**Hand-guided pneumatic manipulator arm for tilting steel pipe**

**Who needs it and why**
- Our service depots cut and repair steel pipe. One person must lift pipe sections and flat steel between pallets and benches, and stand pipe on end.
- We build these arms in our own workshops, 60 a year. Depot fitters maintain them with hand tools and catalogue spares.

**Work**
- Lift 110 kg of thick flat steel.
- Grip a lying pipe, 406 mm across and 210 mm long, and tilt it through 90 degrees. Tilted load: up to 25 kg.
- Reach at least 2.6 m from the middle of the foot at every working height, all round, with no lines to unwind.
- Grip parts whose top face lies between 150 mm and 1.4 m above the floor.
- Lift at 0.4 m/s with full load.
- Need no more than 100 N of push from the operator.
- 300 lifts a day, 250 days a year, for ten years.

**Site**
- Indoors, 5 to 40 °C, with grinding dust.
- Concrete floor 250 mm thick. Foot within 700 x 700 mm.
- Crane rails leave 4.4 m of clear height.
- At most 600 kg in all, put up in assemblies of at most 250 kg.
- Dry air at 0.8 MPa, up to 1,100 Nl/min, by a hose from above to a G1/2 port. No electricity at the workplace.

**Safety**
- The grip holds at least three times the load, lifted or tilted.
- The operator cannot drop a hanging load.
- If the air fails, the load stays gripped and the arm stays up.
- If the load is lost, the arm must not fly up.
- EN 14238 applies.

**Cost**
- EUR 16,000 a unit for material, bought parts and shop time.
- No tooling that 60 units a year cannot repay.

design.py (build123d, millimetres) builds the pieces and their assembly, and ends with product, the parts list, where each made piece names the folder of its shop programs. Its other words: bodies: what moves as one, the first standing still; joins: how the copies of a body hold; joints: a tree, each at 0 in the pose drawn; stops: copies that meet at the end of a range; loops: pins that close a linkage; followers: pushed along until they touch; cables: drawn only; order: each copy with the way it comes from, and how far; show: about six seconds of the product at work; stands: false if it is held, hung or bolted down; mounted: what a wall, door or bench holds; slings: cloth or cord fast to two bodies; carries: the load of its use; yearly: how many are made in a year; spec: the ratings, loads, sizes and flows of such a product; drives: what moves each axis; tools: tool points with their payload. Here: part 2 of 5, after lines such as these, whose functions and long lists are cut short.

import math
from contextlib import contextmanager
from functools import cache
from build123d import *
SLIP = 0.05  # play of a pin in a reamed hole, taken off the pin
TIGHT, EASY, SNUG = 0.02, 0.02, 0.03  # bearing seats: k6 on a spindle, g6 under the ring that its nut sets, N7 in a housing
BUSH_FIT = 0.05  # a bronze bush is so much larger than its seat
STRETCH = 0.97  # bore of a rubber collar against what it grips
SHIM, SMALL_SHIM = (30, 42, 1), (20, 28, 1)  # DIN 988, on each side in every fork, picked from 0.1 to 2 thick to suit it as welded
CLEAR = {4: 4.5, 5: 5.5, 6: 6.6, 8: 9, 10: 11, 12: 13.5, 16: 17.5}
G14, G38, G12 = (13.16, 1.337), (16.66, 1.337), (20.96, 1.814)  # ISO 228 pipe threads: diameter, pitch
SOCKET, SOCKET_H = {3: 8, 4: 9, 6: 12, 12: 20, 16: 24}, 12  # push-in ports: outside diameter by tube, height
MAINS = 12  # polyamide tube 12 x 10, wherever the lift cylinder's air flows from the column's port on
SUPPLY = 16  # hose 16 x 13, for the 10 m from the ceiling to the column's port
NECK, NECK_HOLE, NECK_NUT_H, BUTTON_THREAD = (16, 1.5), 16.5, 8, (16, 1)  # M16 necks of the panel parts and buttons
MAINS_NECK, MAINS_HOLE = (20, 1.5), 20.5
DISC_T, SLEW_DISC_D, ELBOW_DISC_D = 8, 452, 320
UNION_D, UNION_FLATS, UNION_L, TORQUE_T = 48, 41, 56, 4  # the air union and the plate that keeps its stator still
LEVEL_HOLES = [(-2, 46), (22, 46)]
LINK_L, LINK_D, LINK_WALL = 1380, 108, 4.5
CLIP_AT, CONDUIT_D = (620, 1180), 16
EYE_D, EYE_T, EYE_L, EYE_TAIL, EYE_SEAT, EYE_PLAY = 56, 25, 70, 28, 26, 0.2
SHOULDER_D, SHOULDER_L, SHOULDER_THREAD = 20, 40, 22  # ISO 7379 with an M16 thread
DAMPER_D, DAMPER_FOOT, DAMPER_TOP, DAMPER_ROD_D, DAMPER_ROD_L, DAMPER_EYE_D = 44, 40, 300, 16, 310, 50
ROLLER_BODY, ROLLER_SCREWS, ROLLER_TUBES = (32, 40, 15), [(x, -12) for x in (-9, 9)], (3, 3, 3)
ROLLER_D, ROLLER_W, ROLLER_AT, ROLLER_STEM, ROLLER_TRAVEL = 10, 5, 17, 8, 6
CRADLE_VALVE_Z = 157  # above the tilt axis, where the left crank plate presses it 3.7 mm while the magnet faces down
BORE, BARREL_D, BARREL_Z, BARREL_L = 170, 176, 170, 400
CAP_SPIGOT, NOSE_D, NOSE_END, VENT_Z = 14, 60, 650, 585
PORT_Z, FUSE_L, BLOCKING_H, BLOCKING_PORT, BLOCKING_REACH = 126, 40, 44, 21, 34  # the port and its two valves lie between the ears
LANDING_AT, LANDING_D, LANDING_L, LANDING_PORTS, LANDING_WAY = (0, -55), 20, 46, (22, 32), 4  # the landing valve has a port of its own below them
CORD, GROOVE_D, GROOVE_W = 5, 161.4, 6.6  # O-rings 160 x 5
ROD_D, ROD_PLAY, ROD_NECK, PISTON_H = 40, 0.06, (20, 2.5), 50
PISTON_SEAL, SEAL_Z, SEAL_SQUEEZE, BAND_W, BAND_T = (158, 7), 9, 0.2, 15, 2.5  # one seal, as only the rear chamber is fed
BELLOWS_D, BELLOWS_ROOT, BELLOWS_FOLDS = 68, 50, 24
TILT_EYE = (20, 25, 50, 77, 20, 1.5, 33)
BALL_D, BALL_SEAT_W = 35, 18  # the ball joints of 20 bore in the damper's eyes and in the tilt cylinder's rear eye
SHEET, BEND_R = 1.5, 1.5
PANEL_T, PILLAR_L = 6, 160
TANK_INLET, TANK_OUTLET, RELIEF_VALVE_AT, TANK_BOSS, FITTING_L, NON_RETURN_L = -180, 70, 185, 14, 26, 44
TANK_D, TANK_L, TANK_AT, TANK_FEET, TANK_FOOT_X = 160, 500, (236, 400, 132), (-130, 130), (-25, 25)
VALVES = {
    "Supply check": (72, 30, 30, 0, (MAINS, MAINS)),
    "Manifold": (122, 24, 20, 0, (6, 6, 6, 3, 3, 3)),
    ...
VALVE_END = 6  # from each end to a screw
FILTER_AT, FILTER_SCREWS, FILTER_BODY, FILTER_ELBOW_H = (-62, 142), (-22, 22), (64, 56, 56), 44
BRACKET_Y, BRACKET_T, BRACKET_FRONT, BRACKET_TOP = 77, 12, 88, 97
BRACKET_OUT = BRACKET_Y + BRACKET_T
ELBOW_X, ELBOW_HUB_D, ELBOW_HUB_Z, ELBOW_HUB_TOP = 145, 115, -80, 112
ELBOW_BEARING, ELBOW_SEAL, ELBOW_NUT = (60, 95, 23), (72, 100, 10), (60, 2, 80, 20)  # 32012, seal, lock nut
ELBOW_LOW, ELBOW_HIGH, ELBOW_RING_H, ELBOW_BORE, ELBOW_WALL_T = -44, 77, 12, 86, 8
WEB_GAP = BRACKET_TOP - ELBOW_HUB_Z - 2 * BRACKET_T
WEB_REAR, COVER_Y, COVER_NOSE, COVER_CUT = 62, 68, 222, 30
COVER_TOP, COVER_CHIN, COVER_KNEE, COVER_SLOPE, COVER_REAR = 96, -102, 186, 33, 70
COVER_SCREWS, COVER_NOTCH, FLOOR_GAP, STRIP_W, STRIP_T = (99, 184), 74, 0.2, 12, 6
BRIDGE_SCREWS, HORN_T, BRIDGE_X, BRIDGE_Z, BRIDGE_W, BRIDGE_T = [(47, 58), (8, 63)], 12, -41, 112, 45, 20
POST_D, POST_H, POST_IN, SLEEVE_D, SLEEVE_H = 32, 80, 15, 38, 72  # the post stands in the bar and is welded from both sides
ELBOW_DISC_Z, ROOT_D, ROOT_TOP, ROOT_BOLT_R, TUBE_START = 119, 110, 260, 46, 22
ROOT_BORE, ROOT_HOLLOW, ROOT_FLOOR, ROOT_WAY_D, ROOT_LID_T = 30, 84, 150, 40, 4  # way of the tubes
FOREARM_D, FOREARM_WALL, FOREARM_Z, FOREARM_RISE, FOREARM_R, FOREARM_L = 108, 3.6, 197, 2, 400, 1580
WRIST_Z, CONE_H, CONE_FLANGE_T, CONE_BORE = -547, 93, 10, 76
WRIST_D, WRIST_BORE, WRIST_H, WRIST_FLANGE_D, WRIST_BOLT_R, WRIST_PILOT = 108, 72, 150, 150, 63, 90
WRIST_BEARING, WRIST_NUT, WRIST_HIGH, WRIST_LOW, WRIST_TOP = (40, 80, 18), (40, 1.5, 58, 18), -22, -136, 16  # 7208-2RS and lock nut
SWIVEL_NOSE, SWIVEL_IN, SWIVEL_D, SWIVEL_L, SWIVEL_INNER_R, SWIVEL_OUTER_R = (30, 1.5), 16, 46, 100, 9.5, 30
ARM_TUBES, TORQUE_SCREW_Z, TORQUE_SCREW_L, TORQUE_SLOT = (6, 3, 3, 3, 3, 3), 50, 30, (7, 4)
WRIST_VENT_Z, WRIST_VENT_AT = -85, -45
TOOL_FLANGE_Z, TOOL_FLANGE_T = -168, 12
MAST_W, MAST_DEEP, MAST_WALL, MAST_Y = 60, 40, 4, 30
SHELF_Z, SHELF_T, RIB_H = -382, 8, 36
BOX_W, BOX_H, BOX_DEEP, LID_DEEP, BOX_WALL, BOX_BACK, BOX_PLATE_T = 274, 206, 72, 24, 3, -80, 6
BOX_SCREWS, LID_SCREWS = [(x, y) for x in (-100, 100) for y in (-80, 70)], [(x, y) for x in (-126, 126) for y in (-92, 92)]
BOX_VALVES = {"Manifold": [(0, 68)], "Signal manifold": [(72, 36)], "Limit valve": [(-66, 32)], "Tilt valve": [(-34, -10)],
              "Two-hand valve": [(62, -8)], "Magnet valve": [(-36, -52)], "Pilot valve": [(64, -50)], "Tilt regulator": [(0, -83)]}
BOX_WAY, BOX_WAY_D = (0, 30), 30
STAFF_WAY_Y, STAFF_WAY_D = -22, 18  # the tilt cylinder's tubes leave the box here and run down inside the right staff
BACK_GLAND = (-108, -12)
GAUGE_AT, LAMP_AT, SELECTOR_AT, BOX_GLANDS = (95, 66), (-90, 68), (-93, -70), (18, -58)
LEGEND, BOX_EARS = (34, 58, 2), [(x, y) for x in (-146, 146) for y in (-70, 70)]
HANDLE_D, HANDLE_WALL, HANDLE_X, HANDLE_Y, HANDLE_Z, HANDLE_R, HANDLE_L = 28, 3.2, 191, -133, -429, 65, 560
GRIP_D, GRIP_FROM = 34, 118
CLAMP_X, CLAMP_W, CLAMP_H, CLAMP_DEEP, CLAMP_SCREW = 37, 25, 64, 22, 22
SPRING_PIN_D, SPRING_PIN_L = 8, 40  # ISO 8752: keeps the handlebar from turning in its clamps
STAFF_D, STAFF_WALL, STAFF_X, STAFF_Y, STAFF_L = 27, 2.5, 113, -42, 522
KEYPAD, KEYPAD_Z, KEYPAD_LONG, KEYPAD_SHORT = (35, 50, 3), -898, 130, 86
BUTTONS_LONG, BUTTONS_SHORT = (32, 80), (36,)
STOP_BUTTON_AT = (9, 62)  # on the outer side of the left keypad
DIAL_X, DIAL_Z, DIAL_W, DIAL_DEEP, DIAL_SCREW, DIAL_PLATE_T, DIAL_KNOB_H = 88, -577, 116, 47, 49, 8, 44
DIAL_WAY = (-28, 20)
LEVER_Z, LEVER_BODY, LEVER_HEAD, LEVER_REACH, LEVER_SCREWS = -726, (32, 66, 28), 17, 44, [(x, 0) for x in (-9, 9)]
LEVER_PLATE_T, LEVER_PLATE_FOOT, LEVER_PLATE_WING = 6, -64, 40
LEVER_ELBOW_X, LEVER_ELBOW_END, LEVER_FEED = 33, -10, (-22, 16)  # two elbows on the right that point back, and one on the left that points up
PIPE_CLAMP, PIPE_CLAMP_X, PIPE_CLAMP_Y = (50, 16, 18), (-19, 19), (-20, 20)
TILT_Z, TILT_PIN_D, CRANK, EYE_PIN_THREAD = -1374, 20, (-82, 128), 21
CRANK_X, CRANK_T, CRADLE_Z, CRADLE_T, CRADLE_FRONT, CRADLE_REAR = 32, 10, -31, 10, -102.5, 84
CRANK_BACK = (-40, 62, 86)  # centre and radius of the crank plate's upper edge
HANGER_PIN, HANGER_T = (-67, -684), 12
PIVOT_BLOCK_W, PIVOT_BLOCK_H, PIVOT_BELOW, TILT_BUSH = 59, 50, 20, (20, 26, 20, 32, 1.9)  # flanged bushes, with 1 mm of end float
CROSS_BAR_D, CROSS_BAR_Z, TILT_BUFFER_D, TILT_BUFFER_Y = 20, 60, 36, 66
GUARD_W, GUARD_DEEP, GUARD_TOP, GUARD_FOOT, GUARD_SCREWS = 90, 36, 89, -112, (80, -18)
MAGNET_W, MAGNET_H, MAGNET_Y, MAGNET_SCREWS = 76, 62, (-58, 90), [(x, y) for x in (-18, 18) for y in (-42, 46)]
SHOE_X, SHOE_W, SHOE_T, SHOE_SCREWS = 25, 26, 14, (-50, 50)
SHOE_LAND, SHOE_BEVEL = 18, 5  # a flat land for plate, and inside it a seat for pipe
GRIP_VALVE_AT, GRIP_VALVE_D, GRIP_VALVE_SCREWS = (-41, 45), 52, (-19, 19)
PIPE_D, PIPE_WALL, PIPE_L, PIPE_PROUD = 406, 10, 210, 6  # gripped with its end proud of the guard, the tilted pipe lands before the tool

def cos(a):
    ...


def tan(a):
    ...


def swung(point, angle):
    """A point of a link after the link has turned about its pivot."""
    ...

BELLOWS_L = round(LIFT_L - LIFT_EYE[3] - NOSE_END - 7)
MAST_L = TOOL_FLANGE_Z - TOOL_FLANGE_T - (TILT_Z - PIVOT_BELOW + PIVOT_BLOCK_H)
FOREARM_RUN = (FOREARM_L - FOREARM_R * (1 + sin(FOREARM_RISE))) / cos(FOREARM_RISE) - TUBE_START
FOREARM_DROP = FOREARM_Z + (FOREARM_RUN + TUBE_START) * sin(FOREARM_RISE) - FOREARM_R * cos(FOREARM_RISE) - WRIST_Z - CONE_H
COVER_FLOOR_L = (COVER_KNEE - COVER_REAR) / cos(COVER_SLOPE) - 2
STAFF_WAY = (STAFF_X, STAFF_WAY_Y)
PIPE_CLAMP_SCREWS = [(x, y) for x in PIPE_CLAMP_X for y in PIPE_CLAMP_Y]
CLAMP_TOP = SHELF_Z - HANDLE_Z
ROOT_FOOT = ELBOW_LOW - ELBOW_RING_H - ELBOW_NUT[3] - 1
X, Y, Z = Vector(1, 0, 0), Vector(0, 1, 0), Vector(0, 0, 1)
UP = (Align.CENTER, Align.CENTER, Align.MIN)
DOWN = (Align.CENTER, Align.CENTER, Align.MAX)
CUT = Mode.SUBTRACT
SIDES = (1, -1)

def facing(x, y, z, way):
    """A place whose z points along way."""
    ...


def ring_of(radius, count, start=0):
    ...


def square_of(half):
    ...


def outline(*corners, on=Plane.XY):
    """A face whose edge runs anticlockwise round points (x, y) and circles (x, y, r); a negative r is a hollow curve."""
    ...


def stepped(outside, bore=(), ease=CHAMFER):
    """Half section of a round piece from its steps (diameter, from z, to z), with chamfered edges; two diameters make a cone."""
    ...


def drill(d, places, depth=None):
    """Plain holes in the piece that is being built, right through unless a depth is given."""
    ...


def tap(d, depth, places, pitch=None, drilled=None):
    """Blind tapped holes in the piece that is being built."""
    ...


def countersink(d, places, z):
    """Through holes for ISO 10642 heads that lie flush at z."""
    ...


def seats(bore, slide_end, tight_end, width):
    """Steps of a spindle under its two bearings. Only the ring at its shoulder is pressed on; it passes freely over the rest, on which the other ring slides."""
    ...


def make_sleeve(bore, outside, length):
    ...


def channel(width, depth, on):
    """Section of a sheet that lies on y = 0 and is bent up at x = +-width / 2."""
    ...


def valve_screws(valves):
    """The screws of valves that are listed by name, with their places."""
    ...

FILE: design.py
def make_elbow_wall():  # closes webs and cheeks to a box behind the hub
    with BuildPart() as wall:
        Box(2 * BRACKET_Y, WEB_GAP, ELBOW_WALL_T, align=UP)
    return wall.part


def make_cover_strip():  # carries the middle screw of the cover
    with BuildPart() as strip:
        Box(STRIP_W, WEB_GAP, STRIP_T, align=UP)
        drill(5, [(0, 0)])
    return strip.part


def make_elbow_hub():
    seat, shoulder, low, high = ELBOW_BEARING[1] - SNUG, ELBOW_LOW + ELBOW_BEARING[2], ELBOW_LOW - 1, ELBOW_HUB_TOP - ELBOW_SEAL[2]
    with BuildPart() as hub:
        revolve(stepped([(ELBOW_HUB_D, ELBOW_HUB_Z, ELBOW_HUB_TOP)],
                        [(ELBOW_SEAL[1], ELBOW_HUB_Z, low), (seat, low, shoulder), (ELBOW_BORE, shoulder, ELBOW_HIGH), (seat, ELBOW_HIGH, high), (ELBOW_SEAL[1], high, ELBOW_HUB_TOP)], 1), Axis.Z)
    return hub.part


def make_elbow_seal_ring():
    return make_sleeve(ELBOW_BEARING[0] + 0.1, ELBOW_SEAL[0], ELBOW_RING_H)


def cover_section():
    """Plan of the elbow cover: two sides, two chamfers and a nose."""
    out = BEND_R + SHEET
    back = out * tan(22.5)
    centres = [(COVER_NOSE - COVER_CUT - back, out - COVER_Y), (COVER_NOSE - out, COVER_CUT + back - COVER_Y)]
    centres += [(x, -y) for x, y in centres[::-1]]
    return outline((COVER_REAR, -COVER_Y), *[(*c, out) for c in centres], (COVER_REAR, COVER_Y), (COVER_REAR, COVER_Y - SHEET),
                   *[(*c, -BEND_R) for c in centres[::-1]], (COVER_REAR, SHEET - COVER_Y))


def make_elbow_cover():
    foot = COVER_CHIN - (COVER_KNEE - COVER_REAR) * tan(COVER_SLOPE)
    web, low = BRACKET_TOP - BRACKET_T / 2, ELBOW_HUB_Z + BRACKET_T / 2
    with BuildPart() as cover:
        add(extrude(Pos(0, 0, foot) * cover_section(), COVER_TOP - foot, mode=Mode.PRIVATE))
        extrude(outline((COVER_REAR, foot), (COVER_NOSE, foot), (COVER_NOSE, COVER_CHIN), (COVER_KNEE, COVER_CHIN), on=Plane.XZ), COVER_Y, both=True, mode=CUT)
        # the sides drop below the lower web, and the far one clears the caliper's ear
        extrude(outline((COVER_REAR, ELBOW_HUB_Z - 2), (BRACKET_FRONT + 1, ELBOW_HUB_Z - 2), (BRACKET_FRONT + 1, COVER_TOP), (COVER_REAR, COVER_TOP), on=Plane.XZ), COVER_Y, both=True, mode=CUT)
        extrude(outline((BRACKET_FRONT, COVER_NOTCH), (COVER_KNEE, COVER_NOTCH), (COVER_KNEE, COVER_TOP), (BRACKET_FRONT, COVER_TOP), on=Plane.XZ), COVER_Y, mode=CUT)
        drill(CLEAR[5], [facing(COVER_SCREWS[1], COVER_Y, z, Y) for z in (web, (web + low) / 2)] + [facing(x, s * COVER_Y, low, Y * s) for x in COVER_SCREWS for s in SIDES], SHEET)
    return cover.part


def make_cover_floor():
    """Lies with its nose on z = 0 and its bend at x = 0."""
    side, nose, out = COVER_Y - SHEET - FLOOR_GAP, COVER_NOSE - SHEET - FLOOR_GAP - COVER_KNEE, BEND_R + SHEET
    tip = swung((-COVER_FLOOR_L, 0), COVER_SLOPE)
    with BuildPart() as floor:
        extrude(outline((tip[0] + swung((0, BEND_R), COVER_SLOPE)[0], tip[1] - BEND_R + swung((0, BEND_R), COVER_SLOPE)[1]), (0, -BEND_R, -BEND_R), (nose, 0), (nose, SHEET), (0, -BEND_R, out),
                        (tip[0] + swung((0, out), COVER_SLOPE)[0], tip[1] - BEND_R + swung((0, out), COVER_SLOPE)[1]), on=Plane.XZ), side, both=True)
        for s in SIDES:
            corners = [(nose, s * (side - COVER_CUT)), (nose, s * side), (nose - COVER_CUT, s * side)]
            extrude(outline(*corners[::s]), SHEET, mode=CUT)
    return floor.part


def make_bridge_horn():
    (front, low), (rear, high) = BRIDGE_SCREWS
    middle = BRIDGE_Z + BRIDGE_T / 2
    with BuildPart() as horn:
        extrude(outline((rear - 6, high - 3, 17), (front, low + 2, 17), (BRIDGE_X + 13, middle, 14), (BRIDGE_X - 13, middle, 14)), HORN_T)
        drill(10.5, BRIDGE_SCREWS)  # close holes
    return horn.part


def make_bridge_bar():
    with BuildPart() as bar:
        Box(BRIDGE_W, 2 * BRACKET_OUT, BRIDGE_T, align=UP)
        drill(POST_D + 0.2, [(0, 0)])
    return bar.part


def make_stop_post():
    with BuildPart() as post:
        Cylinder(POST_D / 2, POST_IN + POST_H, align=UP)
    return post.part


# ---- Forearm


def make_forearm_root():
    shoulder, head = ELBOW_HIGH + ELBOW_BEARING[2], ELBOW_DISC_Z + DISC_T
    with BuildPart() as root:
        revolve(stepped([*seats(ELBOW_BEARING[0], ROOT_FOOT, shoulder, ELBOW_BEARING[2]), (ELBOW_SEAL[0], shoulder, head), (ROOT_D, head, ROOT_TOP)],
                        [(ROOT_BORE, ROOT_FOOT, ROOT_FLOOR), (ROOT_HOLLOW, ROOT_FLOOR, ROOT_TOP)], 1), Axis.Z)
        drill(ROOT_WAY_D, [facing(ROOT_D / 2, 0, FOREARM_Z, X)], ROOT_D / 2)
        tap(6, 10, [facing(x, y, head, -Z) for x, y in ring_of(ROOT_BOLT_R, 6, 30)])
    return root.part


def make_root_lid():
    with BuildPart() as lid:
        Cylinder(ROOT_HOLLOW / 2 - 0.2, ROOT_LID_T, align=UP)
    return lid.part


def make_elbow_disc():
    """Its countersinks face down on the arm."""
    with BuildPart() as disc:
        Cylinder(ELBOW_DISC_D / 2, DISC_T, align=UP)
        drill(ELBOW_SEAL[0] + 0.4, [(0, 0)])
        countersink(6, ring_of(ROOT_BOLT_R, 6, 30), DISC_T)
    return disc.part


def make_forearm_tube():
    """Starts along x and bends down. Its end is coped to the root, and open to the torch all round."""
    with BuildPart() as tube:
        with BuildLine(Plane.XZ):
            Line((0, 0), (FOREARM_RUN, 0))
            JernArc((FOREARM_RUN, 0), (1, 0), FOREARM_R, -90 - FOREARM_RISE)
            knee = swung((0, FOREARM_R), -90 - FOREARM_RISE)
            PolarLine((FOREARM_RUN + knee[0], knee[1] - FOREARM_R), FOREARM_DROP, -90 - FOREARM_RISE)
        with BuildSketch(Plane.YZ):
            Circle(FOREARM_D / 2)
            Circle(FOREARM_D / 2 - FOREARM_WALL, mode=CUT)
        sweep()
        with Locations(Pos(-TUBE_START, 0, 0) * Rot(0, FOREARM_RISE, 0)):
            Cylinder(ROOT_D / 2 + 0.1, 2 * FOREARM_D, mode=CUT)
    return tube.part


def make_wrist_cone():
    spigot, foot, top = FOREARM_D - 2 * FOREARM_WALL - 0.4, CONE_FLANGE_T / 2, CONE_H + 10
    with BuildPart() as cone:
        revolve(stepped([(WRIST_PILOT, foot, CONE_FLANGE_T), ((WRIST_PILOT, FOREARM_D), CONE_FLANGE_T, CONE_H - 3), (FOREARM_D, CONE_H - 3, CONE_H), (spigot, CONE_H, top)], [(CONE_BORE, foot, top)]), Axis.Z)
        drill(6, [facing(0, FOREARM_D / 2, TORQUE_SCREW_Z, Y)], FOREARM_D / 2)
    return cone.part


def make_cone_flange():
    with BuildPart() as flange:
        Cylinder(WRIST_FLANGE_D / 2, CONE_FLANGE_T, align=UP)
        drill(WRIST_PILOT + 0.3, [(0, 0)])
        drill(8, ring_of(WRIST_BOLT_R, 6, 30))
    return flange.part


# ---- Wrist


def make_wrist_housing():
    seat, shoulder = WRIST_BEARING[1] - SNUG, WRIST_LOW + WRIST_BEARING[2]
    with BuildPart() as housing:
        revolve(stepped([(WRIST_D - 2, -WRIST_H, -62), (WRIST_D, -62, -20), (WRIST_FLANGE_D, -20, 0), (WRIST_PILOT, 0, 4)],
                        [(seat, -WRIST_H, shoulder), (WRIST_BORE, shoulder, WRIST_HIGH), (seat, WRIST_HIGH, 4)]), Axis.Z)
        drill(CLEAR[8], ring_of(WRIST_BOLT_R, 6, 30))
        drill(G14[0], [Rot(0, 0, WRIST_VENT_AT) * facing(WRIST_D / 2, 0, WRIST_VENT_Z, X)], WRIST_D / 2)
    return housing.part


def make_wrist_spindle():
    foot, thread = TOOL_FLANGE_Z - 4, WRIST_TOP - SWIVEL_IN - 4
    with BuildPart() as spindle:
        revolve(stepped([(40, foot, TOOL_FLANGE_Z), (WRIST_FLANGE_D, TOOL_FLANGE_Z, -WRIST_H - 2), (52, -WRIST_H - 2, WRIST_LOW), *seats(WRIST_BEARING[0], WRIST_TOP, WRIST_LOW, WRIST_BEARING[2])],
                        [(SWIVEL_NOSE[0] - SWIVEL_NOSE[1], foot, thread), (SWIVEL_NOSE[0], thread, WRIST_TOP)]), Axis.Z)
        drill(10, ring_of(WRIST_BOLT_R, 6, 30))
    return spindle.part


# ---- Tool frame


def make_tool_flange():
    with BuildPart() as flange:
        Cylinder(WRIST_FLANGE_D / 2, TOOL_FLANGE_T, align=UP)
        drill(40.4, [(0, 0)])
        drill(CLEAR[10], ring_of(WRIST_BOLT_R, 6, 30))
    return flange.part


def make_box_tube(wide, deep, wall, length):
    with BuildPart() as tube:
        with BuildSketch():
            RectangleRounded(wide, deep, 1.5 * wall)
            RectangleRounded(wide - 2 * wall, deep - 2 * wall, 0.5 * wall, mode=CUT)
        extrude(amount=length)
    return tube.part


def make_mast():
    valve = CRADLE_VALVE_Z + PIVOT_BELOW - PIVOT_BLOCK_H
    with BuildPart() as mast:
        add(make_box_tube(MAST_W, MAST_DEEP, MAST_WALL, MAST_L))
        drill(4, [facing(-MAST_W / 2, x, valve - y, -X) for x, y in ROLLER_SCREWS], MAST_WALL)  # for the cradle valve
    return mast.part


def make_pivot_block():
    with BuildPart() as block:
        with Locations((0, 0, -PIVOT_BELOW)):
            Box(PIVOT_BLOCK_W, MAST_DEEP, PIVOT_BLOCK_H, align=UP)
        drill(TILT_BUSH[1], [facing(PIVOT_BLOCK_W / 2, 0, 0, X)], PIVOT_BLOCK_W)
    return block.part


def make_hanger_plate():
    (y, z), front, back = HANGER_PIN, MAST_Y - MAST_DEEP / 2, MAST_Y + 10
    with BuildPart() as plate:
        extrude(outline((y, z, 19), (back, z - 19), (back, z + 150), (front - 4, z + 125, 20), (front - 112, z + 100, -78)), HANGER_T)
        drill(TILT_PIN_D, [HANGER_PIN])
    return plate.part


def make_shelf():
    side, front = STAFF_X + 20, HANDLE_Y - 2
    with BuildPart() as shelf:
        extrude(outline((10 - side, front + 10, 10), (side - 10, front + 10, 10), (side - 10, STAFF_Y + 14, 10), (MAST_W / 2 + 2, MAST_Y - 2, 10), (MAST_W / 2 + 0.3, MAST_Y + 8),
                        (MAST_W / 2 + 0.3, MAST_Y - MAST_DEEP / 2), (-MAST_W / 2 - 0.3, MAST_Y - MAST_DEEP / 2), (-MAST_W / 2 - 0.3, MAST_Y + 8), (-MAST_W / 2 - 2, MAST_Y - 2, 10), (10 - side, STAFF_Y + 14, 10)), SHELF_T)
        drill(STAFF_WAY_D, [(STAFF_X, STAFF_Y)])
    return shelf.part


def make_shelf_rib():  # takes the handles' moment from a clamp post to the mast
    front, back = HANDLE_Y + CLAMP_DEEP + 4, MAST_Y + 8
    with BuildPart() as rib:
        extrude(outline((front, SHELF_Z), (front, SHELF_Z - RIB_H), (back - 8, SHELF_Z - RIB_H - 6, 8), (back, SHELF_Z)), SHELF_T)
    return rib.part


def make_box_plate():
    """Its origin is the middle of the control box."""
    side, top = STAFF_X + 18, BOX_H / 2 - 18
    with BuildPart() as plate:
        extrude(outline((-side, -BOX_H / 2), (side, -BOX_H / 2), (side - 8, top - 8, 8), (8 - side, top - 8, 8)), BOX_PLATE_T)
        drill(5, BOX_SCREWS)
        drill(4, valve_screws(BOX_VALVES))
        drill(BOX_WAY_D, [BOX_WAY])
        drill(STAFF_WAY_D, [STAFF_WAY])
        drill(30, [BACK_GLAND])
    return plate.part


def make_clamp_post():
    """x runs away from the operator and y up, from the handlebar's axis."""
    with BuildPart() as post:
        extrude(outline((0.5, -CLAMP_H / 2), (CLAMP_DEEP + 4, -CLAMP_H / 2), (CLAMP_DEEP + 4, CLAMP_TOP), (0.5, CLAMP_TOP)), CLAMP_W)
        drill(HANDLE_D, [(0, 0)])
        drill(8, [facing(0.5, s * CLAMP_SCREW, CLAMP_W / 2, -X) for s in SIDES], CLAMP_DEEP + 4)
        drill(SPRING_PIN_D, [facing(CLAMP_DEEP + 4, 0, CLAMP_W / 2, X)], CLAMP_DEEP + 4)
    return post.part


def make_clamp_cap():
    with BuildPart() as cap:
        extrude(outline((4 - CLAMP_DEEP, 4 - CLAMP_H / 2, 4), (-0.5, -CLAMP_H / 2), (-0.5, CLAMP_H / 2), (4 - CLAMP_DEEP, CLAMP_H / 2 - 4, 4)), CLAMP_W)
        drill(HANDLE_D, [(0, 0)])
        drill(CLEAR[8], [facing(-CLAMP_DEEP, s * CLAMP_SCREW, CLAMP_W / 2, -X) for s in SIDES], CLAMP_DEEP)
        drill(SPRING_PIN_D, [facing(-CLAMP_DEEP, 0, CLAMP_W / 2, -X)], CLAMP_DEEP)
    return cap.part


def make_handlebar():
    with BuildPart() as bar:
        with BuildLine(Plane.XZ):
            FilletPolyline((-HANDLE_X, -HANDLE_L), (-HANDLE_X, 0), (HANDLE_X, 0), (HANDLE_X, -HANDLE_L), radius=HANDLE_R)
        with BuildSketch(Plane((-HANDLE_X, 0, -HANDLE_L))):
            Circle(HANDLE_D / 2)
            Circle(HANDLE_D / 2 - HANDLE_WALL, mode=CUT)
        sweep()
        drill(SPRING_PIN_D, [facing(s * CLAMP_X, HANDLE_D / 2, 0, Y) for s in SIDES], HANDLE_D)
    return bar.part


def make_control_staff():
    with BuildPart() as staff:
        Cylinder(STAFF_D / 2, STAFF_L, align=UP)
        drill(STAFF_D - 2 * STAFF_WALL, [(0, 0)])
    return staff.part


def make_keypad(length, buttons, stops=()):
    """Beside each button are two exhaust holes."""
    wide, deep, wall = KEYPAD
    with BuildPart() as keypad:
        add(make_box_tube(*KEYPAD, length))
        drill(BUTTON_THREAD[0], [facing(0, -deep / 2, z, -Y) for z in buttons] + [facing(-wide / 2, *at, -X) for at in stops], wall)
        drill(5, [facing(wide / 2, 0, z + s * 8, X) for z in buttons for s in SIDES], wall)
    return keypad.part


def make_long_keypad():
    return make_keypad(KEYPAD_LONG, BUTTONS_LONG)


def make_short_keypad():
    return make_keypad(KEYPAD_SHORT, BUTTONS_SHORT, [STOP_BUTTON_AT])


def make_dial_plate():
    with BuildPart() as plate:
        with BuildSketch():
            RectangleRounded(DIAL_W, DIAL_W, 6)
        extrude(amount=DIAL_PLATE_T)
        drill(5, square_of(DIAL_SCREW))
        drill(CONDUIT_D + 1, [DIAL_WAY])
    return plate.part


def make_lever_plate():
    """It lies on the pipe clamps and carries the lever valve; the wing at its foot is for the legend."""
    half, top, foot, wing = PIPE_CLAMP[0] / 2, LEVER_BODY[1] / 2, LEVER_PLATE_FOOT, LEVER_PLATE_WING
    with BuildPart() as plate:
        extrude(outline((3 - half, foot + 3, 3), (wing - 3, foot + 3, 3), (wing - 3, -top - 3, 3), (half + 3, 3 - top, -3), (half - 3, top - 3, 3), (3 - half, top - 3, 3)), LEVER_PLATE_T)
        drill(5, PIPE_CLAMP_SCREWS)
        drill(4, LEVER_SCREWS)
    return plate.part


# ---- Tilt cradle: from the tilt axis


def make_crank_plate():
    with BuildPart() as plate:
        extrude(outline((CRADLE_FRONT, CRADLE_Z), (CRADLE_REAR - 14, CRADLE_Z), (85, 20, -40), CRANK_BACK, (*CRANK, 24), (CRADLE_FRONT, GUARD_TOP + 4)), CRANK_T)
        drill(TILT_PIN_D, [(0, 0), CRANK])
        tap(5, 10, [facing(CRADLE_FRONT, z, CRANK_T / 2, -X) for z in GUARD_SCREWS])
        drill(4, [(GRIP_VALVE_AT[0], GRIP_VALVE_AT[1] + z) for z in GRIP_VALVE_SCREWS])
    return plate.part


def make_cradle_plate():
    half = CRANK_X + CRANK_T
    with BuildPart() as plate:
        extrude(outline((-half, CRADLE_FRONT), (half, CRADLE_FRONT), (half - 5, CRADLE_REAR - 5, 5), (5 - half, CRADLE_REAR - 5, 5)), CRADLE_T)
        drill(CLEAR[8], MAGNET_SCREWS)
        drill(8, [(0, TILT_BUFFER_Y)])
    return plate.part


def make_cross_bar():  # stops the cradle against the mast
    with BuildPart() as bar:
        Cylinder(CROSS_BAR_D / 2, 2 * CRANK_X)
    return bar.part


def make_tilt_spacer():
    return make_sleeve(TILT_PIN_D + 0.2, 27, CRANK_X - TILT_EYE[1] / 2 - SMALL_SHIM[2])


def make_hanger_spacer():
    return make_sleeve(TILT_PIN_D + 0.2, 27, MAST_W / 2 - TILT_EYE[1] / 2 - SMALL_SHIM[2])


def make_guard():
    """Its face lies on z = 0, and y runs down the cradle."""
    with BuildPart() as guard:
        extrude(channel(GUARD_W, GUARD_DEEP, Plane.XZ.offset(GUARD_TOP)), GUARD_FOOT - GUARD_TOP)
        drill(CLEAR[5], [(s * (CRANK_X + CRANK_T / 2), -z) for s in SIDES for z in GUARD_SCREWS])
    return guard.part


def make_pole_shoe():
    """Its back lies on z = 0; the land is at +x, and the pipe's seat falls away from it."""
    half = SHOE_W / 2
    with BuildPart() as shoe:
        extrude(outline((-half, 0), (half, 0), (half, SHOE_T), (half - SHOE_LAND, SHOE_T), (-half, SHOE_T - (SHOE_W - SHOE_LAND) * tan(SHOE_BEVEL)), on=Plane.XZ), (MAGNET_Y[1] - MAGNET_Y[0]) / 2, both=True)
        drill(CLEAR[5], [(0, y) for y in SHOE_SCREWS])
        drill(10, [(0, y, SHOE_T) for y in SHOE_SCREWS], SHOE_T - 5)
    return shoe.part


# ---- Standard parts

SOCKET_HEAD = {4: (7, 3), 5: (8.5, 4), 6: (10, 5), 8: (13, 6), 10: (16, 8), 12: (18, 10)}  # ISO 4762: head, key
NUT = {10: (16, 8.4), 12: (18, 10.8), 16: (24, 14.8), 20: (30, 18)}  # ISO 4032: flats, height
WASHER = {4: (4.3, 9, 0.8), 10: (10.5, 20, 2), 12: (13, 24, 2.5), 16: (17, 30, 3)}  # ISO 7089
LARGE_WASHER = {8: (8.4, 24, 2)}  # ISO 7093


def hexagon(flats, z, height, mode=Mode.ADD):
    with BuildSketch(Plane.XY.offset(z)) as face:
        RegularPolygon(flats / 2, 6, major_radius=False)
    extrude(face.sketch, height, mode=mode)


def peg(d, length, places):
    """Round stubs that stand on the given places."""
    with Locations(*places):
        Cylinder(d / 2, length, align=UP)


def sockets(tubes, places, length=SOCKET_H):
    """Push-in ports that stand on the given places."""
    for tube, place in zip(tubes, places):
        peg(SOCKET[tube], length, [place])
        drill(tube, [place * Pos(0, 0, length)], SOCKET_H - 2)


@cache
def make_screw(d, length):
    head, key = SOCKET_HEAD[d]
    with BuildPart() as screw:
        revolve(stepped([(d, -length, 0), (head, 0, 0.9 * d), ((head, head - 0.2 * d), 0.9 * d, d)], ease=0), Axis.Z)
        hexagon(key, 0.45 * d, d, CUT)
    return screw.part


def make_button_screw(d, length):
    head, high = 1.75 * d, 0.55 * d
    with BuildPart() as screw:
        revolve(stepped([(d, -length, 0), (head, 0, 0.2 * high), ((head, 0.8 * head), 0.2 * high, 0.65 * high), ((0.8 * head, 0.45 * head), 0.65 * high, high)], ease=0), Axis.Z)
        hexagon(0.6 * d, 0.3 * high, d, CUT)
    return screw.part


def make_flush_screw(d, length):
    with BuildPart() as screw:
        revolve(stepped([(d, -length, -0.62 * d), ((d, 2.24 * d), -0.62 * d, 0)], ease=0), Axis.Z)
        hexagon(SOCKET_HEAD[d][1] - 1, -0.4 * d, d, CUT)
    return screw.part


def make_set_screw(d, length):
    with BuildPart() as screw:
        Cylinder(d / 2, length, align=DOWN)
        hexagon(d / 2, -d / 2, d, CUT)
    return screw.part


def make_hex_bolt(d, length):
    with BuildPart() as bolt:
        add(make_nut(d, 0.64 * d))
        revolve(stepped([(d, -length, 0.64 * d)], ease=0), Axis.Z)
    return bolt.part


def make_shoulder_screw():
    with BuildPart() as screw:
        revolve(stepped([(16, -SHOULDER_L - SHOULDER_THREAD, -SHOULDER_L), (SHOULDER_D - SLIP, -SHOULDER_L, 0), (30, 0, 14)]), Axis.Z)
        hexagon(10, 5, 9, CUT)
    return screw.part


def make_threaded_rod(d, length):
    with BuildPart() as rod:
        revolve(stepped([(d, -length, 0)], ease=1), Axis.Z)
    return rod.part


def make_nut(d, height=None):
    flats, full = NUT[d]
    with BuildPart() as nut:
        hexagon(flats, 0, height or full)
        revolve(stepped([(flats / cos(30) + 0.2, 0, height or full)], [(d, 0, height or full)], 0.08 * flats), Axis.Z, mode=Mode.INTERSECT)
    return nut.part

def make_ring(bore, outside, height):
    with BuildPart() as ring:
        revolve(stepped([(outside, 0, height)], [(bore, 0, height)], 0), Axis.Z)
    return ring.part


def make_spring_pin():
    with BuildPart() as pin:
        revolve(stepped([(SPRING_PIN_D, -SPRING_PIN_L, 0)], [(SPRING_PIN_D - 3, -SPRING_PIN_L, 0)]), Axis.Z)
        with Locations((0, -SPRING_PIN_D / 2)):
            Box(1, SPRING_PIN_D, SPRING_PIN_L, align=DOWN, mode=CUT)
    return pin.part


def make_pillar():
    with BuildPart() as pillar:
        hexagon(10, 0, PILLAR_L)
        peg(6, PANEL_T, [facing(0, 0, 0, -Z)])
        drill(6, [(0, 0, PILLAR_L)], 14)
    return pillar.part


def make_lock_nut(d, pitch, outside, height):
    """Its top face has the holes for the pin spanner and the three screws that lock it, so both work from the mouth of the bore."""
    wall = (outside - d) / 2
    with BuildPart() as nut:
        revolve(stepped([((outside - 6, outside), 0, 2), (outside, 2, height)], [(d, 0, height)]), Axis.Z)
        drill(wall / 2, [(x, y, height) for x, y in ring_of((d + wall) / 2, 4, 15)], wall / 2)
        drill(wall / 2 + 1, [(x, y, height) for x, y in ring_of((d + wall) / 2, 3, 60)], 1)
        with BuildSketch(Plane.XY.offset(height)):
            with Locations(*ring_of((d + wall) / 2, 3, 60)):
                RegularPolygon(wall / 6, 6)
        extrude(amount=-4, mode=CUT)
    return nut.part


def make_lip_seal(bore, outside, height, preload=0):
    inner, outer = bore / 2, outside / 2
    lip = min(3.5, outer - inner - 3)
    with BuildPart() as seal:
        revolve(outline((inner - preload, 2), (inner + lip / 2, 0.5), (inner + lip, height - 2), (outer - 2, height - 2), (outer - 2, 0), (outer, 0),
                        (outer, height), (inner + lip / 2, height), on=Plane.XZ), Axis.Z)
    return seal.part


def make_o_ring():
    with BuildPart() as ring:
        Torus((GROOVE_D + BORE) / 4, CORD / 2)
    return ring.part


def make_piston_seal():
    """A U-cup whose lips point to +z."""
    inner, outer, half = PISTON_SEAL[0] / 2, BORE / 2, PISTON_SEAL[1] / 2
    with BuildPart() as seal:
        revolve(outline((inner, -half), (outer - 0.5, -half), (outer + SEAL_SQUEEZE, half - 1), (outer - 1.2, half), ((inner + outer) / 2, -0.5), (inner + 1.2, half), (inner - SEAL_SQUEEZE, half - 1), on=Plane.XZ), Axis.Z)
    return seal.part


def make_flanged_bush(bore, outside, length, flange, thick):
    with BuildPart() as bush:
        revolve(stepped([(outside + BUSH_FIT, -length, 0), (flange, 0, thick)], [(bore + 0.02, -length, thick)], 0.3), Axis.Z)
    return bush.part


def raceway(bore, outside):
    """Mean radius and roller diameter of a taper roller bearing; the rollers lean 13 degrees."""
    return (bore + outside) / 4, 0.22 * (outside - bore)


def make_taper_cup(bore, outside, width):
    """Its back lies on z = 0."""
    mean, roller = raceway(bore, outside)
    wide, back = 0.76 * width, 2 * mean + roller / cos(13) - width * tan(13) + 0.1
    with BuildPart() as cup:
        revolve(stepped([(outside, 0, wide)], [((back, back + 2 * wide * tan(13)), 0, wide)], 1), Axis.Z)
    return cup.part


def make_taper_cone(bore, outside, width):
    mean, roller = raceway(bore, outside)
    small = 2 * mean - roller / cos(13) - width * tan(13) + 0.4
    with BuildPart() as cone:
        revolve(stepped([((small, small + 1.7 * width * tan(13)), 0, 0.85 * width), (2 * mean - 2, 0.85 * width, width)], [(bore, 0, width)], 1), Axis.Z)
        with PolarLocations(mean, 18):
            with Locations((0, 0, width / 2)):
                Cylinder(roller / 2, 0.6 * width, rotation=(0, 13, 0))
    return cone.part


def make_outer_ring(bore, outside, width):
    """Outer ring of a sealed bearing, with its balls or rollers and its seals as one band"""
    rim, lip, a, b = outside - 0.3 * (outside - bore), bore + 0.3 * (outside - bore) + 0.05, 0.3 * width + 0.02, 0.7 * width - 0.02
    with BuildPart() as ring:
        revolve(stepped([(outside, 0, width)], [(rim, 0, 1), (lip, 1, a), (lip - 3, a, b), (lip, b, width - 1), (rim, width - 1, width)], 0.3), Axis.Z)
    return ring.part


def make_inner_ring(bore, outside, width):
    land, a, b = bore + 0.3 * (outside - bore), 0.3 * width, 0.7 * width
    with BuildPart() as ring:
        revolve(stepped([(land, 0, a), (land - 3, a, b), (land, b, width)], [(bore, 0, width)], 0.3), Axis.Z)
    return ring.part


def make_rod_end(bore, wide, head, length, thread, pitch, deep):
    """The ball's bore is along x, and the shank points to -z."""
    with BuildPart() as end:
        revolve(stepped([(1.3 * thread, -length, -head / 2 - 8), ((1.3 * thread, 0.7 * wide), -head / 2 - 8, -head / 2 + 6)], ease=0), Axis.Z)
        hexagon(1.4 * thread, -length, 12)
        Cylinder(head / 2, 0.72 * wide, rotation=(0, 90, 0))
        Cylinder(0.66 * bore, wide, rotation=(0, 90, 0))
        drill(bore, [facing(wide / 2, 0, 0, X)], wide)
        drill(thread, [facing(0, 0, -length, -Z)], deep)
    return end.part


def make_eye_ball():
    with BuildPart() as ball:
        Sphere(BALL_D / 2)
        Box(BALL_D + 2, BALL_D + 2, EYE_T, mode=Mode.INTERSECT)
        drill(SHOULDER_D, [(0, 0)])
    return ball.part


def ball_seat(rotation):
    Sphere(BALL_D / 2 + 0.03, rotation=rotation, mode=CUT)


def damper_eye(shank):
    """In the piece that is being built: an eye along y, on a shank that ends at z = shank."""
    peg(DAMPER_ROD_D, abs(shank), [facing(0, 0, 0, (0, 0, shank))])
    Cylinder(DAMPER_EYE_D / 2, BALL_SEAT_W, rotation=(90, 0, 0))
    ball_seat((90, 0, 0))


def make_damper():
    with BuildPart() as damper:
        revolve(stepped([(DAMPER_D, DAMPER_FOOT, DAMPER_TOP)], ease=2), Axis.Z)
        damper_eye(DAMPER_FOOT)
        drill(DAMPER_ROD_D + 0.1, [(0, 0, DAMPER_TOP)], DAMPER_TOP - DAMPER_FOOT - 15)
    return damper.part


def make_damper_rod():
    with BuildPart() as rod:
        damper_eye(-DAMPER_ROD_L)
    return rod.part


def make_stud_buffer():
    with BuildPart() as buffer:
        revolve(stepped([(8, -CRADLE_T + 1, 0), (TILT_BUFFER_D, 0, -CRADLE_Z - MAST_DEEP / 2)], ease=1), Axis.Z)
    return buffer.part


def make_conduit_clip():
    with BuildPart() as clip:
        extrude(outline((-11, 0), (22, 0), (20, 12, 6), (0, 16, 12), on=Plane.YZ), 9, both=True)
        with Locations((0, 0, 1.5)):
            Box(44, 12, 3)
        drill(CONDUIT_D + 0.5, [facing(9, 0, 16, X)], 18)
        drill(6.2, [facing(9, 20, 12, X)], 18)
        drill(CLEAR[4], [(16, 0, 3)], 3)
    return clip.part


def make_tie(post, line, reach):
    """A band round a post, and a saddle for a conduit or hose at -x."""
    with BuildPart() as tie:
        with BuildSketch():
            Circle(post / 2 + 1.2)
            with Locations((-reach, 0)):
                RectangleRounded(line + 10, line + 6, 5)
            with Locations((-reach / 2, 0)):
                Rectangle(reach, 12)
        extrude(amount=8, both=True)
        drill(post - 0.04, [(0, 0)])
        drill(line + 0.5, [(-reach, 0)])
    return tie.part


def make_bellows():
    step = (BELLOWS_L - 16) / BELLOWS_FOLDS / 2
    folds = [((BELLOWS_D if k % 2 else BELLOWS_ROOT) / 2, 4 + k * step) for k in range(2 * BELLOWS_FOLDS + 1)]
    outside = [(NOSE_D / 2 + 2, -12), (NOSE_D / 2 + 2, 3), *folds, (ROD_D / 2 + 2, BELLOWS_L - 10), (ROD_D / 2 + 2, BELLOWS_L)]
    nose, rod = NOSE_D / 2 - 0.2, STRETCH * ROD_D / 2
    inside = [(nose, -12), (nose, 0), (BELLOWS_ROOT / 2 - 2, 2), *[(r - 2, z) for r, z in folds[:-1]], (BELLOWS_ROOT / 2 - 2, BELLOWS_L - 14), (rod, BELLOWS_L - 12), (rod, BELLOWS_L)]
    with BuildPart() as bellows:
        with BuildSketch(Plane.XZ):
            Polygon(*outside, *inside[::-1], align=None)
        revolve(axis=Axis.Z)
    return bellows.part


def make_hose_clamp():
    with BuildPart() as clamp:
        peg(9, 26, [facing(-13, NOSE_D / 2 + 7, 0, X)])
        Cylinder(NOSE_D / 2 + 2.8, 9)
        drill(NOSE_D + 3.6, [(0, 0)])
    return clamp.part


def make_grommet(hole, length):
    with BuildPart() as grommet:
        revolve(stepped([(hole + 0.8, -length, 0), (hole + 6, 0, 2)], [(hole - 4, -length, 2)]), Axis.Z)
    return grommet.part


def make_tube_grommet():
    with BuildPart() as grommet:
        revolve(stepped([(NECK_HOLE + 0.5, -SHEET - 3, 0), (32, 0, 3), ((32, 14), 3, 5)], [(6, -SHEET - 3, 5)]), Axis.Z)
    return grommet.part


def make_grip():
    bend = HANDLE_X - HANDLE_R
    with BuildPart() as grip:
        with BuildLine(Plane.XZ):
            Line((GRIP_FROM, 0), (bend, 0))
            RadiusArc((bend, 0), (HANDLE_X, -HANDLE_R), HANDLE_R)
            Line((HANDLE_X, -HANDLE_R), (HANDLE_X, -HANDLE_L))
        with BuildSketch(Plane.YZ.offset(GRIP_FROM)):
            Circle(GRIP_D / 2)
            Circle(STRETCH * HANDLE_D / 2, mode=CUT)
        sweep()
        peg(GRIP_D, 3, [facing(HANDLE_X, 0, -HANDLE_L, -Z)])
    return grip.part


def make_tube_plug():
    wide, deep, wall = KEYPAD
    with BuildPart() as plug:
        with BuildSketch():
            RectangleRounded(wide, deep, 1.5 * wall)
        extrude(amount=4)
        with BuildSketch():
            RectangleRounded(wide - 2 * wall + 0.04, deep - 2 * wall + 0.04, 0.5 * wall + 0.02)
        extrude(amount=-8)
        drill(NECK[0], [(0, 0)])
    return plug.part


def make_link_cap():
    plug = LINK_D - 2 * LINK_WALL
    with BuildPart() as cap:
        revolve(stepped([(plug + 0.04, -7, 0), (LINK_D, 0, 2.5)], [(plug - 5, -7, 0), (0, 0, 2.5)]), Axis.Z)
    return cap.part


def make_pipe_clamp():
    wide, long, high = PIPE_CLAMP
    with BuildPart() as half:
        with Locations((0, 0, 0.5)):
            Box(wide, long, high - 0.5, align=UP)
        drill(STAFF_D, [facing(0, long / 2, 0, Y)], long)
        drill(CLEAR[5], [(x, 0) for x in PIPE_CLAMP_X])
    return half.part


def make_level():
    with BuildPart() as level:
        with Locations((10, 35, 0)):
            Box(60, 34, 16, align=DOWN)
        with Locations((10, 26, 0)):
            Cylinder(5, 44, rotation=(0, 90, 0))
        drill(4, LEVEL_HOLES, 14)
    return level.part


def make_pipe():
    return make_ring(PIPE_D - 2 * PIPE_WALL, PIPE_D, PIPE_L)


# ---- Pneumatic units


def make_fitting(thread, length, tube):
    """A straight part with a push-in port."""
    with BuildPart() as fitting:
        hexagon(thread + 3, 0, length - 18)
        revolve(stepped([(thread, -10, 0), (SOCKET[tube], 0, length)]), Axis.Z)
        drill(tube - 2, [(0, 0)])
        drill(tube, [(0, 0, length)], 16)
    return fitting.part


def make_inlet_fitting():
    """The hose outside ends in a self-venting coupling; inside the column is a second socket."""
    with BuildPart() as fitting:
        add(make_fitting(G12[0], FITTING_L, SUPPLY))
        peg(18, FITTING_L - 10, [facing(0, 0, -10, -Z)])
        drill(MAINS, [facing(0, 0, -FITTING_L, -Z)], FITTING_L - 12)
        drill(MAINS - 2, [facing(0, 0, -FITTING_L, -Z)], FITTING_L - 10)
    return fitting.part


def make_elbow_fitting(high):
    """Its outlet swivels, and points to +x."""
    with BuildPart() as fitting:
        revolve(stepped([(G12[0], -10, 0), (22, 0, high + 12)]), Axis.Z)
        hexagon(24, 0, 7)
        sockets([MAINS], [facing(0, 0, high, X)], 28)
        drill(MAINS, [facing(0, 0, -10, -Z)], high + 17)
        drill(MAINS - 2, [facing(28, 0, high, X)], 28)
    return fitting.part


def make_flow_fuse():
    with BuildPart() as fuse:
        hexagon(27, 0, FUSE_L)
        peg(G12[0], 12, [facing(0, 0, 0, -Z)])
        drill(12, [(0, 0)])
        drill(G12[0], [(0, 0, FUSE_L)], 14)
    return fuse.part


def make_landing_valve():
    """Its diaphragm lies right behind its thread, and its two signal ports swivel and point to +x."""
    with BuildPart() as valve:
        revolve(stepped([(G14[0], -10, 0), (LANDING_D, 0, LANDING_L - 7)]), Axis.Z)
        hexagon(17, LANDING_L - 7, 7)
        sockets([3, 3], [facing(0, 0, z, X) for z in LANDING_PORTS], LANDING_D / 2 + SOCKET_H)
        drill(LANDING_WAY, [facing(0, 0, -10, -Z)], 14)
    return valve.part


def roller_ports():
    """Feet of a roller valve's ports, in its tail."""
    wide, long, thick = ROLLER_BODY
    return [facing(k * 10, -long, thick / 2, -Y) for k in (-1, 0, 1)]


def make_roller_valve():
    wide, long, thick = ROLLER_BODY
    with BuildPart() as valve:
        Box(wide, long, thick, align=(Align.CENTER, Align.MAX, Align.MIN))
        peg(ROLLER_STEM + 4, 4, [facing(0, 0, thick / 2, Y)])
        sockets(ROLLER_TUBES, roller_ports())
        drill(ROLLER_STEM + 0.06, [facing(0, 4, thick / 2, Y)], 24)
        drill(CLEAR[4], ROLLER_SCREWS)
    return valve.part


def make_roller_plunger():
    with BuildPart() as plunger:
        with Locations((0, ROLLER_AT, ROLLER_BODY[2] / 2)):
            Cylinder(ROLLER_D / 2, ROLLER_W)
        peg(ROLLER_STEM, ROLLER_AT + 12, [facing(0, ROLLER_AT, ROLLER_BODY[2] / 2, -Y)])
    return plunger.part


def make_blocking_valve():
    """Its inlet and, above that, its pilot port point to +x."""
    with BuildPart() as valve:
        revolve(stepped([(G12[0], -10, 0), (27, 0, BLOCKING_H)], ease=1), Axis.Z)
        hexagon(27, 0, 7)
        sockets([MAINS, 3], [facing(0, 0, z, X) for z in (BLOCKING_PORT, BLOCKING_H - 6)], BLOCKING_REACH)
        drill(12, [facing(0, 0, -10, -Z)], BLOCKING_PORT + 17)
        drill(10, [facing(BLOCKING_REACH, 0, BLOCKING_PORT, X)], BLOCKING_REACH)
    return valve.part


def make_silencer():
    with BuildPart() as silencer:
        revolve(stepped([(G14[0], -8, 0), ((14, 11), 0, 34)]), Axis.Z)
        hexagon(17, 0, 7)
    return silencer.part


def make_wrist_vent():
    """Lets out what leaks from the tubes in the wrist; its silencer points to +x."""
    with BuildPart() as vent:
        revolve(stepped([(G14[0], -8, 0), (16, 0, 26)], ease=1), Axis.Z)
        hexagon(17, 0, 6)
        peg(14, 40, [facing(0, 0, 17, X)])
    return vent.part


def make_union_rotor():
    with BuildPart() as rotor:
        revolve(stepped([(G12[0], -14, 0), (28, 0, 10), (24, 10, 30), (30, 30, 40), (24, 40, 48)]), Axis.Z)
        hexagon(30, 0, 8)
        drill(12, [(0, 0)])
    return rotor.part


def make_union_stator():
    with BuildPart() as stator:
        revolve(stepped([(UNION_D, 10, UNION_L)], [(24.05, 10, 30), (30.05, 30, 40), (24.05, 40, 48), (MAINS - 2, 48, UNION_L)]), Axis.Z)
        Box(2 * UNION_D, UNION_FLATS, 2 * UNION_L, mode=Mode.INTERSECT)
        sockets([MAINS], [Pos(0, 0, UNION_L)])
        drill(MAINS - 2, [(0, 0)])
    return stator.part


def swivel_ports():
    """Feet of the wrist union's ports: in the end of its rotor's nose, and on the elbows that wind up round its stator."""
    inner = [facing(x, y, -SWIVEL_IN, -Z) for x, y in [(0, 0)] + ring_of(SWIVEL_INNER_R, len(ARM_TUBES) - 1)]
    outer = [Rot(0, 0, 60 * k) * Pos(SWIVEL_OUTER_R, 0, SWIVEL_L - 16 - 13 * k) for k in range(len(ARM_TUBES))]
    return inner, outer


def make_wrist_union_rotor():
    """It takes its tubes before it is screwed into the spindle."""
    with BuildPart() as rotor:
        revolve(stepped([(SWIVEL_NOSE[0], -SWIVEL_IN, 0), (32, 0, 10), (30, 10, SWIVEL_L - 18), (34, SWIVEL_L - 18, SWIVEL_L - 12), (30, SWIVEL_L - 12, SWIVEL_L - 6)]), Axis.Z)
        hexagon(36, 0, 8)
        for tube, place in zip(ARM_TUBES, swivel_ports()[0]):
            peg(tube + 4, SOCKET_H, [place])
            drill(tube, [place * Pos(0, 0, SOCKET_H)], SOCKET_H - 2)
    return rotor.part


def make_wrist_union_stator():
    with BuildPart() as stator:
        revolve(stepped([(SWIVEL_D, 10, SWIVEL_L)]), Axis.Z)
        revolve(stepped([(30.05, 10, SWIVEL_L - 18), (34.05, SWIVEL_L - 18, SWIVEL_L - 12), (30.05, SWIVEL_L - 12, SWIVEL_L - 6)], ease=0), Axis.Z, mode=CUT)
        with Locations((0, SWIVEL_D / 2)):
            Box(TORQUE_SLOT[0], 2 * TORQUE_SLOT[1], SWIVEL_L, align=UP, mode=CUT)
        elbows = swivel_ports()[1]
        peg(7, SWIVEL_OUTER_R - SWIVEL_D / 2 + 1, [place * facing(0, 0, 4, -X) for place in elbows])
        sockets(ARM_TUBES, elbows, 2 * SOCKET_H)
    return stator.part


def filter_ports():
    """The filter regulator's inlet G1/2, its outlet, and the branch to the receiver."""
    wide, high, deep = FILTER_BODY
    return [framed((s * wide / 2, y, deep / 2), -Y, X * s) for s, y in ((-1, 14), (1, 14), (1, -12))]


def make_filter_regulator():
    """Its bowl hangs toward -y."""
    wide, high, deep = FILTER_BODY
    inlet, *outlets = filter_ports()
    with BuildPart() as unit:
        Box(wide, high, deep, align=UP)
        peg(44, 95, [facing(0, -high / 2, deep / 2, -Y)])
        peg(10, 110, [facing(0, -high / 2, deep / 2, -Y)])
        peg(36, 48, [facing(0, high / 2, deep / 2, Y)])
        peg(32, 18, [(0, 0, deep)])
        sockets([MAINS, 6], outlets)
        drill(G12[0], [inlet], 14)
        drill(CLEAR[5], [(x, 0) for x in FILTER_SCREWS])
    return unit.part


def make_receiver():
    """Its axis is y."""
    r, half, knuckle, wall = TANK_D / 2, TANK_L / 2, 55, 2.5
    def shell(less):
        return outline((0, less - half), (r - knuckle, knuckle - half, knuckle - less), (r - knuckle, half - knuckle, knuckle - less), (0, half - less))
    with BuildPart() as tank:
        revolve(shell(0), Axis.Y)
        for y in TANK_FEET:
            with Locations((0, y, -TANK_AT[2])):
                Box(76, 30, 10, align=UP)
                Box(20, 30, TANK_AT[2] - r + 2, align=UP)
        peg(24, 22, [facing(0, 2 - half, 0, -Y), facing(0, half - 2, 0, Y)])
        peg(24, TANK_BOSS + 2, [facing(0, y, 2 - r, -Z) for y in (TANK_INLET, TANK_OUTLET, RELIEF_VALVE_AT)] + [facing(0, 135, r - 2, Z)])
        revolve(shell(wall), Axis.Y, mode=CUT)
        drill(8, [(x, y, 10 - TANK_AT[2]) for x in TANK_FOOT_X for y in TANK_FEET], 10)
        drill(G14[0], [facing(0, -half - 20, 0, -Y), facing(0, RELIEF_VALVE_AT, -r - TANK_BOSS, -Z)], 24)
        drill(G38[0], [facing(0, y, -r - TANK_BOSS, -Z) for y in (TANK_INLET, TANK_OUTLET)], 24)
    return tank.part


def make_safety_valve():
    with BuildPart() as valve:
        revolve(stepped([(G14[0], -10, 0), (16, 0, 34), (6, 34, 42)]), Axis.Z)
        hexagon(17, 0, 8)
    return valve.part


def make_drain_cock():
    with BuildPart() as cock:
        revolve(stepped([(G14[0], -10, 0), (18, 0, 34), (10, 34, 76)]), Axis.Z)
        with Locations((14, 0, 20)):
            Box(14, 8, 26)
    return cock.part


def valve_ports(name):
    """Feet of a valve's ports, in a row between its screws; a knob moves the row to the far edge."""
    length, wide, high, knob, tubes = VALVES[name]
    pitch = (length - 4 * VALVE_END) / len(tubes)
    return [Pos((k - (len(tubes) - 1) / 2) * pitch, wide / 2 - SOCKET[max(tubes)] / 2 - 2 if knob else 0, high) for k in range(len(tubes))]


def make_valve(name):
    length, wide, high, knob, tubes = VALVES[name]
    with BuildPart() as valve:
        Box(length, wide, high, align=UP)
        chamfer(valve.edges().filter_by(Axis.Z), 2)
        sockets(tubes, valve_ports(name))
        if knob:
            peg(knob, knob, [(0, (knob - wide) / 2 + 2, high)])
        drill(CLEAR[4], valve_screws({name: [(0, 0)]}))
    return valve.part


def make_panel_part(*front, bore=0, neck=NECK):
    """A part that stands on a panel by a threaded neck; front: its steps above the panel."""
    with BuildPart() as part:
        revolve(stepped([(neck[0], -14, 0), *front], [(bore, -14, front[-1][2])] if bore else (), 1), Axis.Z)
    return part.part


def make_gland():
    return make_panel_part((24, 0, 6), (21, 6, 22), bore=12)


def make_mains_gland():
    return make_panel_part((28, 0, 6), (25, 6, 22), bore=MAINS + 2, neck=MAINS_NECK)


def make_conduit_gland():
    return make_panel_part((27, 0, 6), (23, 6, 20), bore=12)


def make_cabinet_vent():
    """Lets the valves' exhaust out; its silencer leans toward +y."""
    with BuildPart() as vent:
        add(make_panel_part((22, 0, 4), (18, 4, 14)))
        peg(10, 40, [facing(0, 0, 8, Y + Z)])
        drill(8, [facing(0, 0, -14, -Z)], 24)
    return vent.part


def make_lamp():
    return make_panel_part((30, 0, 8), (24, 8, 14), ((24, 12), 14, 20))


def make_legend_plate():
    """The legend's field lies toward +y."""
    wide, long, thick = LEGEND
    with BuildPart() as plate:
        with BuildSketch():
            with Locations((0, (long - wide) / 2)):
                RectangleRounded(wide, long, 3)
        extrude(amount=thick)
        with Locations((0, long - wide / 2 - 12, thick)):
            Box(wide - 4, 20, 1, mode=CUT)
        drill(NECK_HOLE, [(0, 0)])
    return plate.part


def make_selector():
    with BuildPart() as selector:
        add(make_panel_part((30, 0, 10), (22, 10, 15)))
        with Locations((0, 0, 15)):
            Box(28, 7, 14, align=UP, rotation=(0, 0, 25))
    return selector.part


def make_trim_regulator():
    with BuildPart() as regulator:
        add(make_panel_part((30, 0, 32), (22, 32, 52)))
        Box(46, 40, 30, align=UP)
        peg(12, 16, [facing(0, 20, 14, Y)])
    return regulator.part


def make_gauge_case():
    with BuildPart() as case:
        add(make_panel_part((56, 0, 11)))
        drill(46, [(0, 0, 11)], 6)
    return case.part


def make_gauge_dial():
    with BuildPart() as dial:
        Cylinder(23, 2, align=UP)
        with Locations((0, 0, 2)):
            with PolarLocations(19, 11, -45, 297):
                Box(5, 0.8, 0.8, mode=CUT)
            Box(18, 1.5, 1, align=(Align.MIN, Align.CENTER, Align.MIN), rotation=(0, 0, 110))
            Cylinder(3, 2, align=UP)
    return dial.part


def make_button():
    with BuildPart() as button:
        revolve(stepped([(13, -24, -8), (BUTTON_THREAD[0], -8, 0), (22, 0, 7), (14, 7, 16)], ease=1), Axis.Z)
    return button.part


def make_stop_button():
    with BuildPart() as button:
        revolve(stepped([(13, -16, -8), (BUTTON_THREAD[0], -8, 0), (22, 0, 5), (12, 5, 11), (24, 11, 16), ((24, 14), 16, 20)], ease=1), Axis.Z)
    return button.part


def make_box_shell(depth):
    """Half of a moulded enclosure, open toward +z."""
    with BuildPart() as shell:
        with BuildSketch():
            RectangleRounded(BOX_W, BOX_H, 9)
        extrude(amount=depth)
        fillet(shell.edges().group_by(Axis.Z)[0], 2.5)
        with BuildSketch(Plane.XY.offset(BOX_WALL)):
            RectangleRounded(BOX_W - 2 * BOX_WALL, BOX_H - 2 * BOX_WALL, 6)
        extrude(amount=depth, mode=CUT)
        peg(18, depth - BOX_WALL, [(x, y, BOX_WALL) for x, y in LID_SCREWS])
    return shell.part


def make_control_box():
    with BuildPart() as box:
        add(make_box_shell(BOX_DEEP))
        with BuildSketch():
            with Locations(*[(x - math.copysign(6, x), y) for x, y in BOX_EARS]):
                SlotOverall(40, 28)
        extrude(amount=BOX_WALL)
        drill(CLEAR[6], [(x, y, BOX_WALL) for x, y in BOX_EARS], BOX_WALL)
        drill(5, [(x, y, BOX_DEEP) for x, y in LID_SCREWS], 18)
        drill(CLEAR[5], BOX_SCREWS)
        drill(CLEAR[4], valve_screws(BOX_VALVES))
        drill(BOX_WAY_D, [BOX_WAY])
        drill(STAFF_WAY_D, [STAFF_WAY])
        drill(NECK_HOLE, [facing(BOX_W / 2, y, BOX_DEEP / 3, X) for y in BOX_GLANDS] + [facing(*BACK_GLAND, 0, -Z)], BOX_WALL)
    return box.part


def make_control_lid():
    with BuildPart() as lid:
        add(make_box_shell(LID_DEEP))
        drill(CLEAR[5], LID_SCREWS)
        drill(12, [facing(x, y, 0, -Z) for x, y in LID_SCREWS], 8)
        drill(NECK_HOLE, [(-x, y) for x, y in (GAUGE_AT, LAMP_AT, SELECTOR_AT)])
    return lid.part


def make_dial_body():
    with BuildPart() as body:
        with BuildSketch():
            RectangleRounded(DIAL_W, DIAL_W, 6)
        extrude(amount=DIAL_DEEP - 2)
        peg(100, 2, [(0, 0, DIAL_DEEP - 2)])
        with Locations((0, 0, DIAL_DEEP)):
            with PolarLocations(43, 12):
                Box(10, 2, 1.2, mode=CUT)
        drill(CLEAR[5], square_of(DIAL_SCREW))
        drill(10, [(0, 0, DIAL_DEEP)], 12)
    return body.part


def make_dial_knob():
    with BuildPart() as knob:
        revolve(stepped([(10, -12, 0), (62, 0, 6), ((48, 40), 6, DIAL_KNOB_H - 2)], ease=1), Axis.Z)
        with PolarLocations(26, 8, 22.5):
            with Locations((0, 0, 12)):
                Cylinder(6, DIAL_KNOB_H, align=UP, mode=CUT)
        extrude(outline((0, -6), (44, 0, 1.5), (0, 6)), 12)
    return knob.part


def make_dial_cap():
    with BuildPart() as cap:
        revolve(stepped([(36, 0, 2)]), Axis.Z)
        drill(8, [(0, 0, 2)], 1)
    return cap.part


def lever_ports():
    """Mouths of the lever valve's feed and of its two outlets."""
    return [facing(*LEVER_FEED, LEVER_BODY[2] / 2, Y)] + [facing(LEVER_ELBOW_X, y, LEVER_ELBOW_END, -Z) for y in PIPE_CLAMP_Y]


def make_lever_valve():
    """It comes with its three elbows."""
    wide, long, high = LEVER_BODY
    feed, *outlets = lever_ports()
    with BuildPart() as valve:
        Box(wide, long, high, align=UP)
        chamfer(valve.edges().filter_by(Axis.Y), 1.5)
        peg(9, -LEVER_FEED[0], [facing(0, -LEVER_FEED[1], high / 2, -X)])
        peg(11, 40, [feed * Rot(180, 0, 0)])
        peg(10, LEVER_ELBOW_X, [facing(0, y, high / 2, X) for y in PIPE_CLAMP_Y])
        peg(13, high - 6 - LEVER_ELBOW_END, [port * Rot(180, 0, 0) for port in outlets])
        drill(3, lever_ports(), SOCKET_H - 2)
        drill(CLEAR[4], LEVER_SCREWS)
    return valve.part


def make_valve_lever():
    """The operating head under the valve, with its stick to the left."""
    wide, long, high = LEVER_BODY
    with BuildPart() as lever:
        with Locations((0, -(long + LEVER_HEAD) / 2, 0)):
            Box(wide, LEVER_HEAD, high, align=UP)
        chamfer(lever.edges().filter_by(Axis.Y), 1.5)
        peg(6, LEVER_REACH, [facing(0, -long / 2 - 6, high - 8, -X)])
        peg(9, 18, [facing(-LEVER_REACH, -long / 2 - 6, high - 8, X)])
    return lever.part
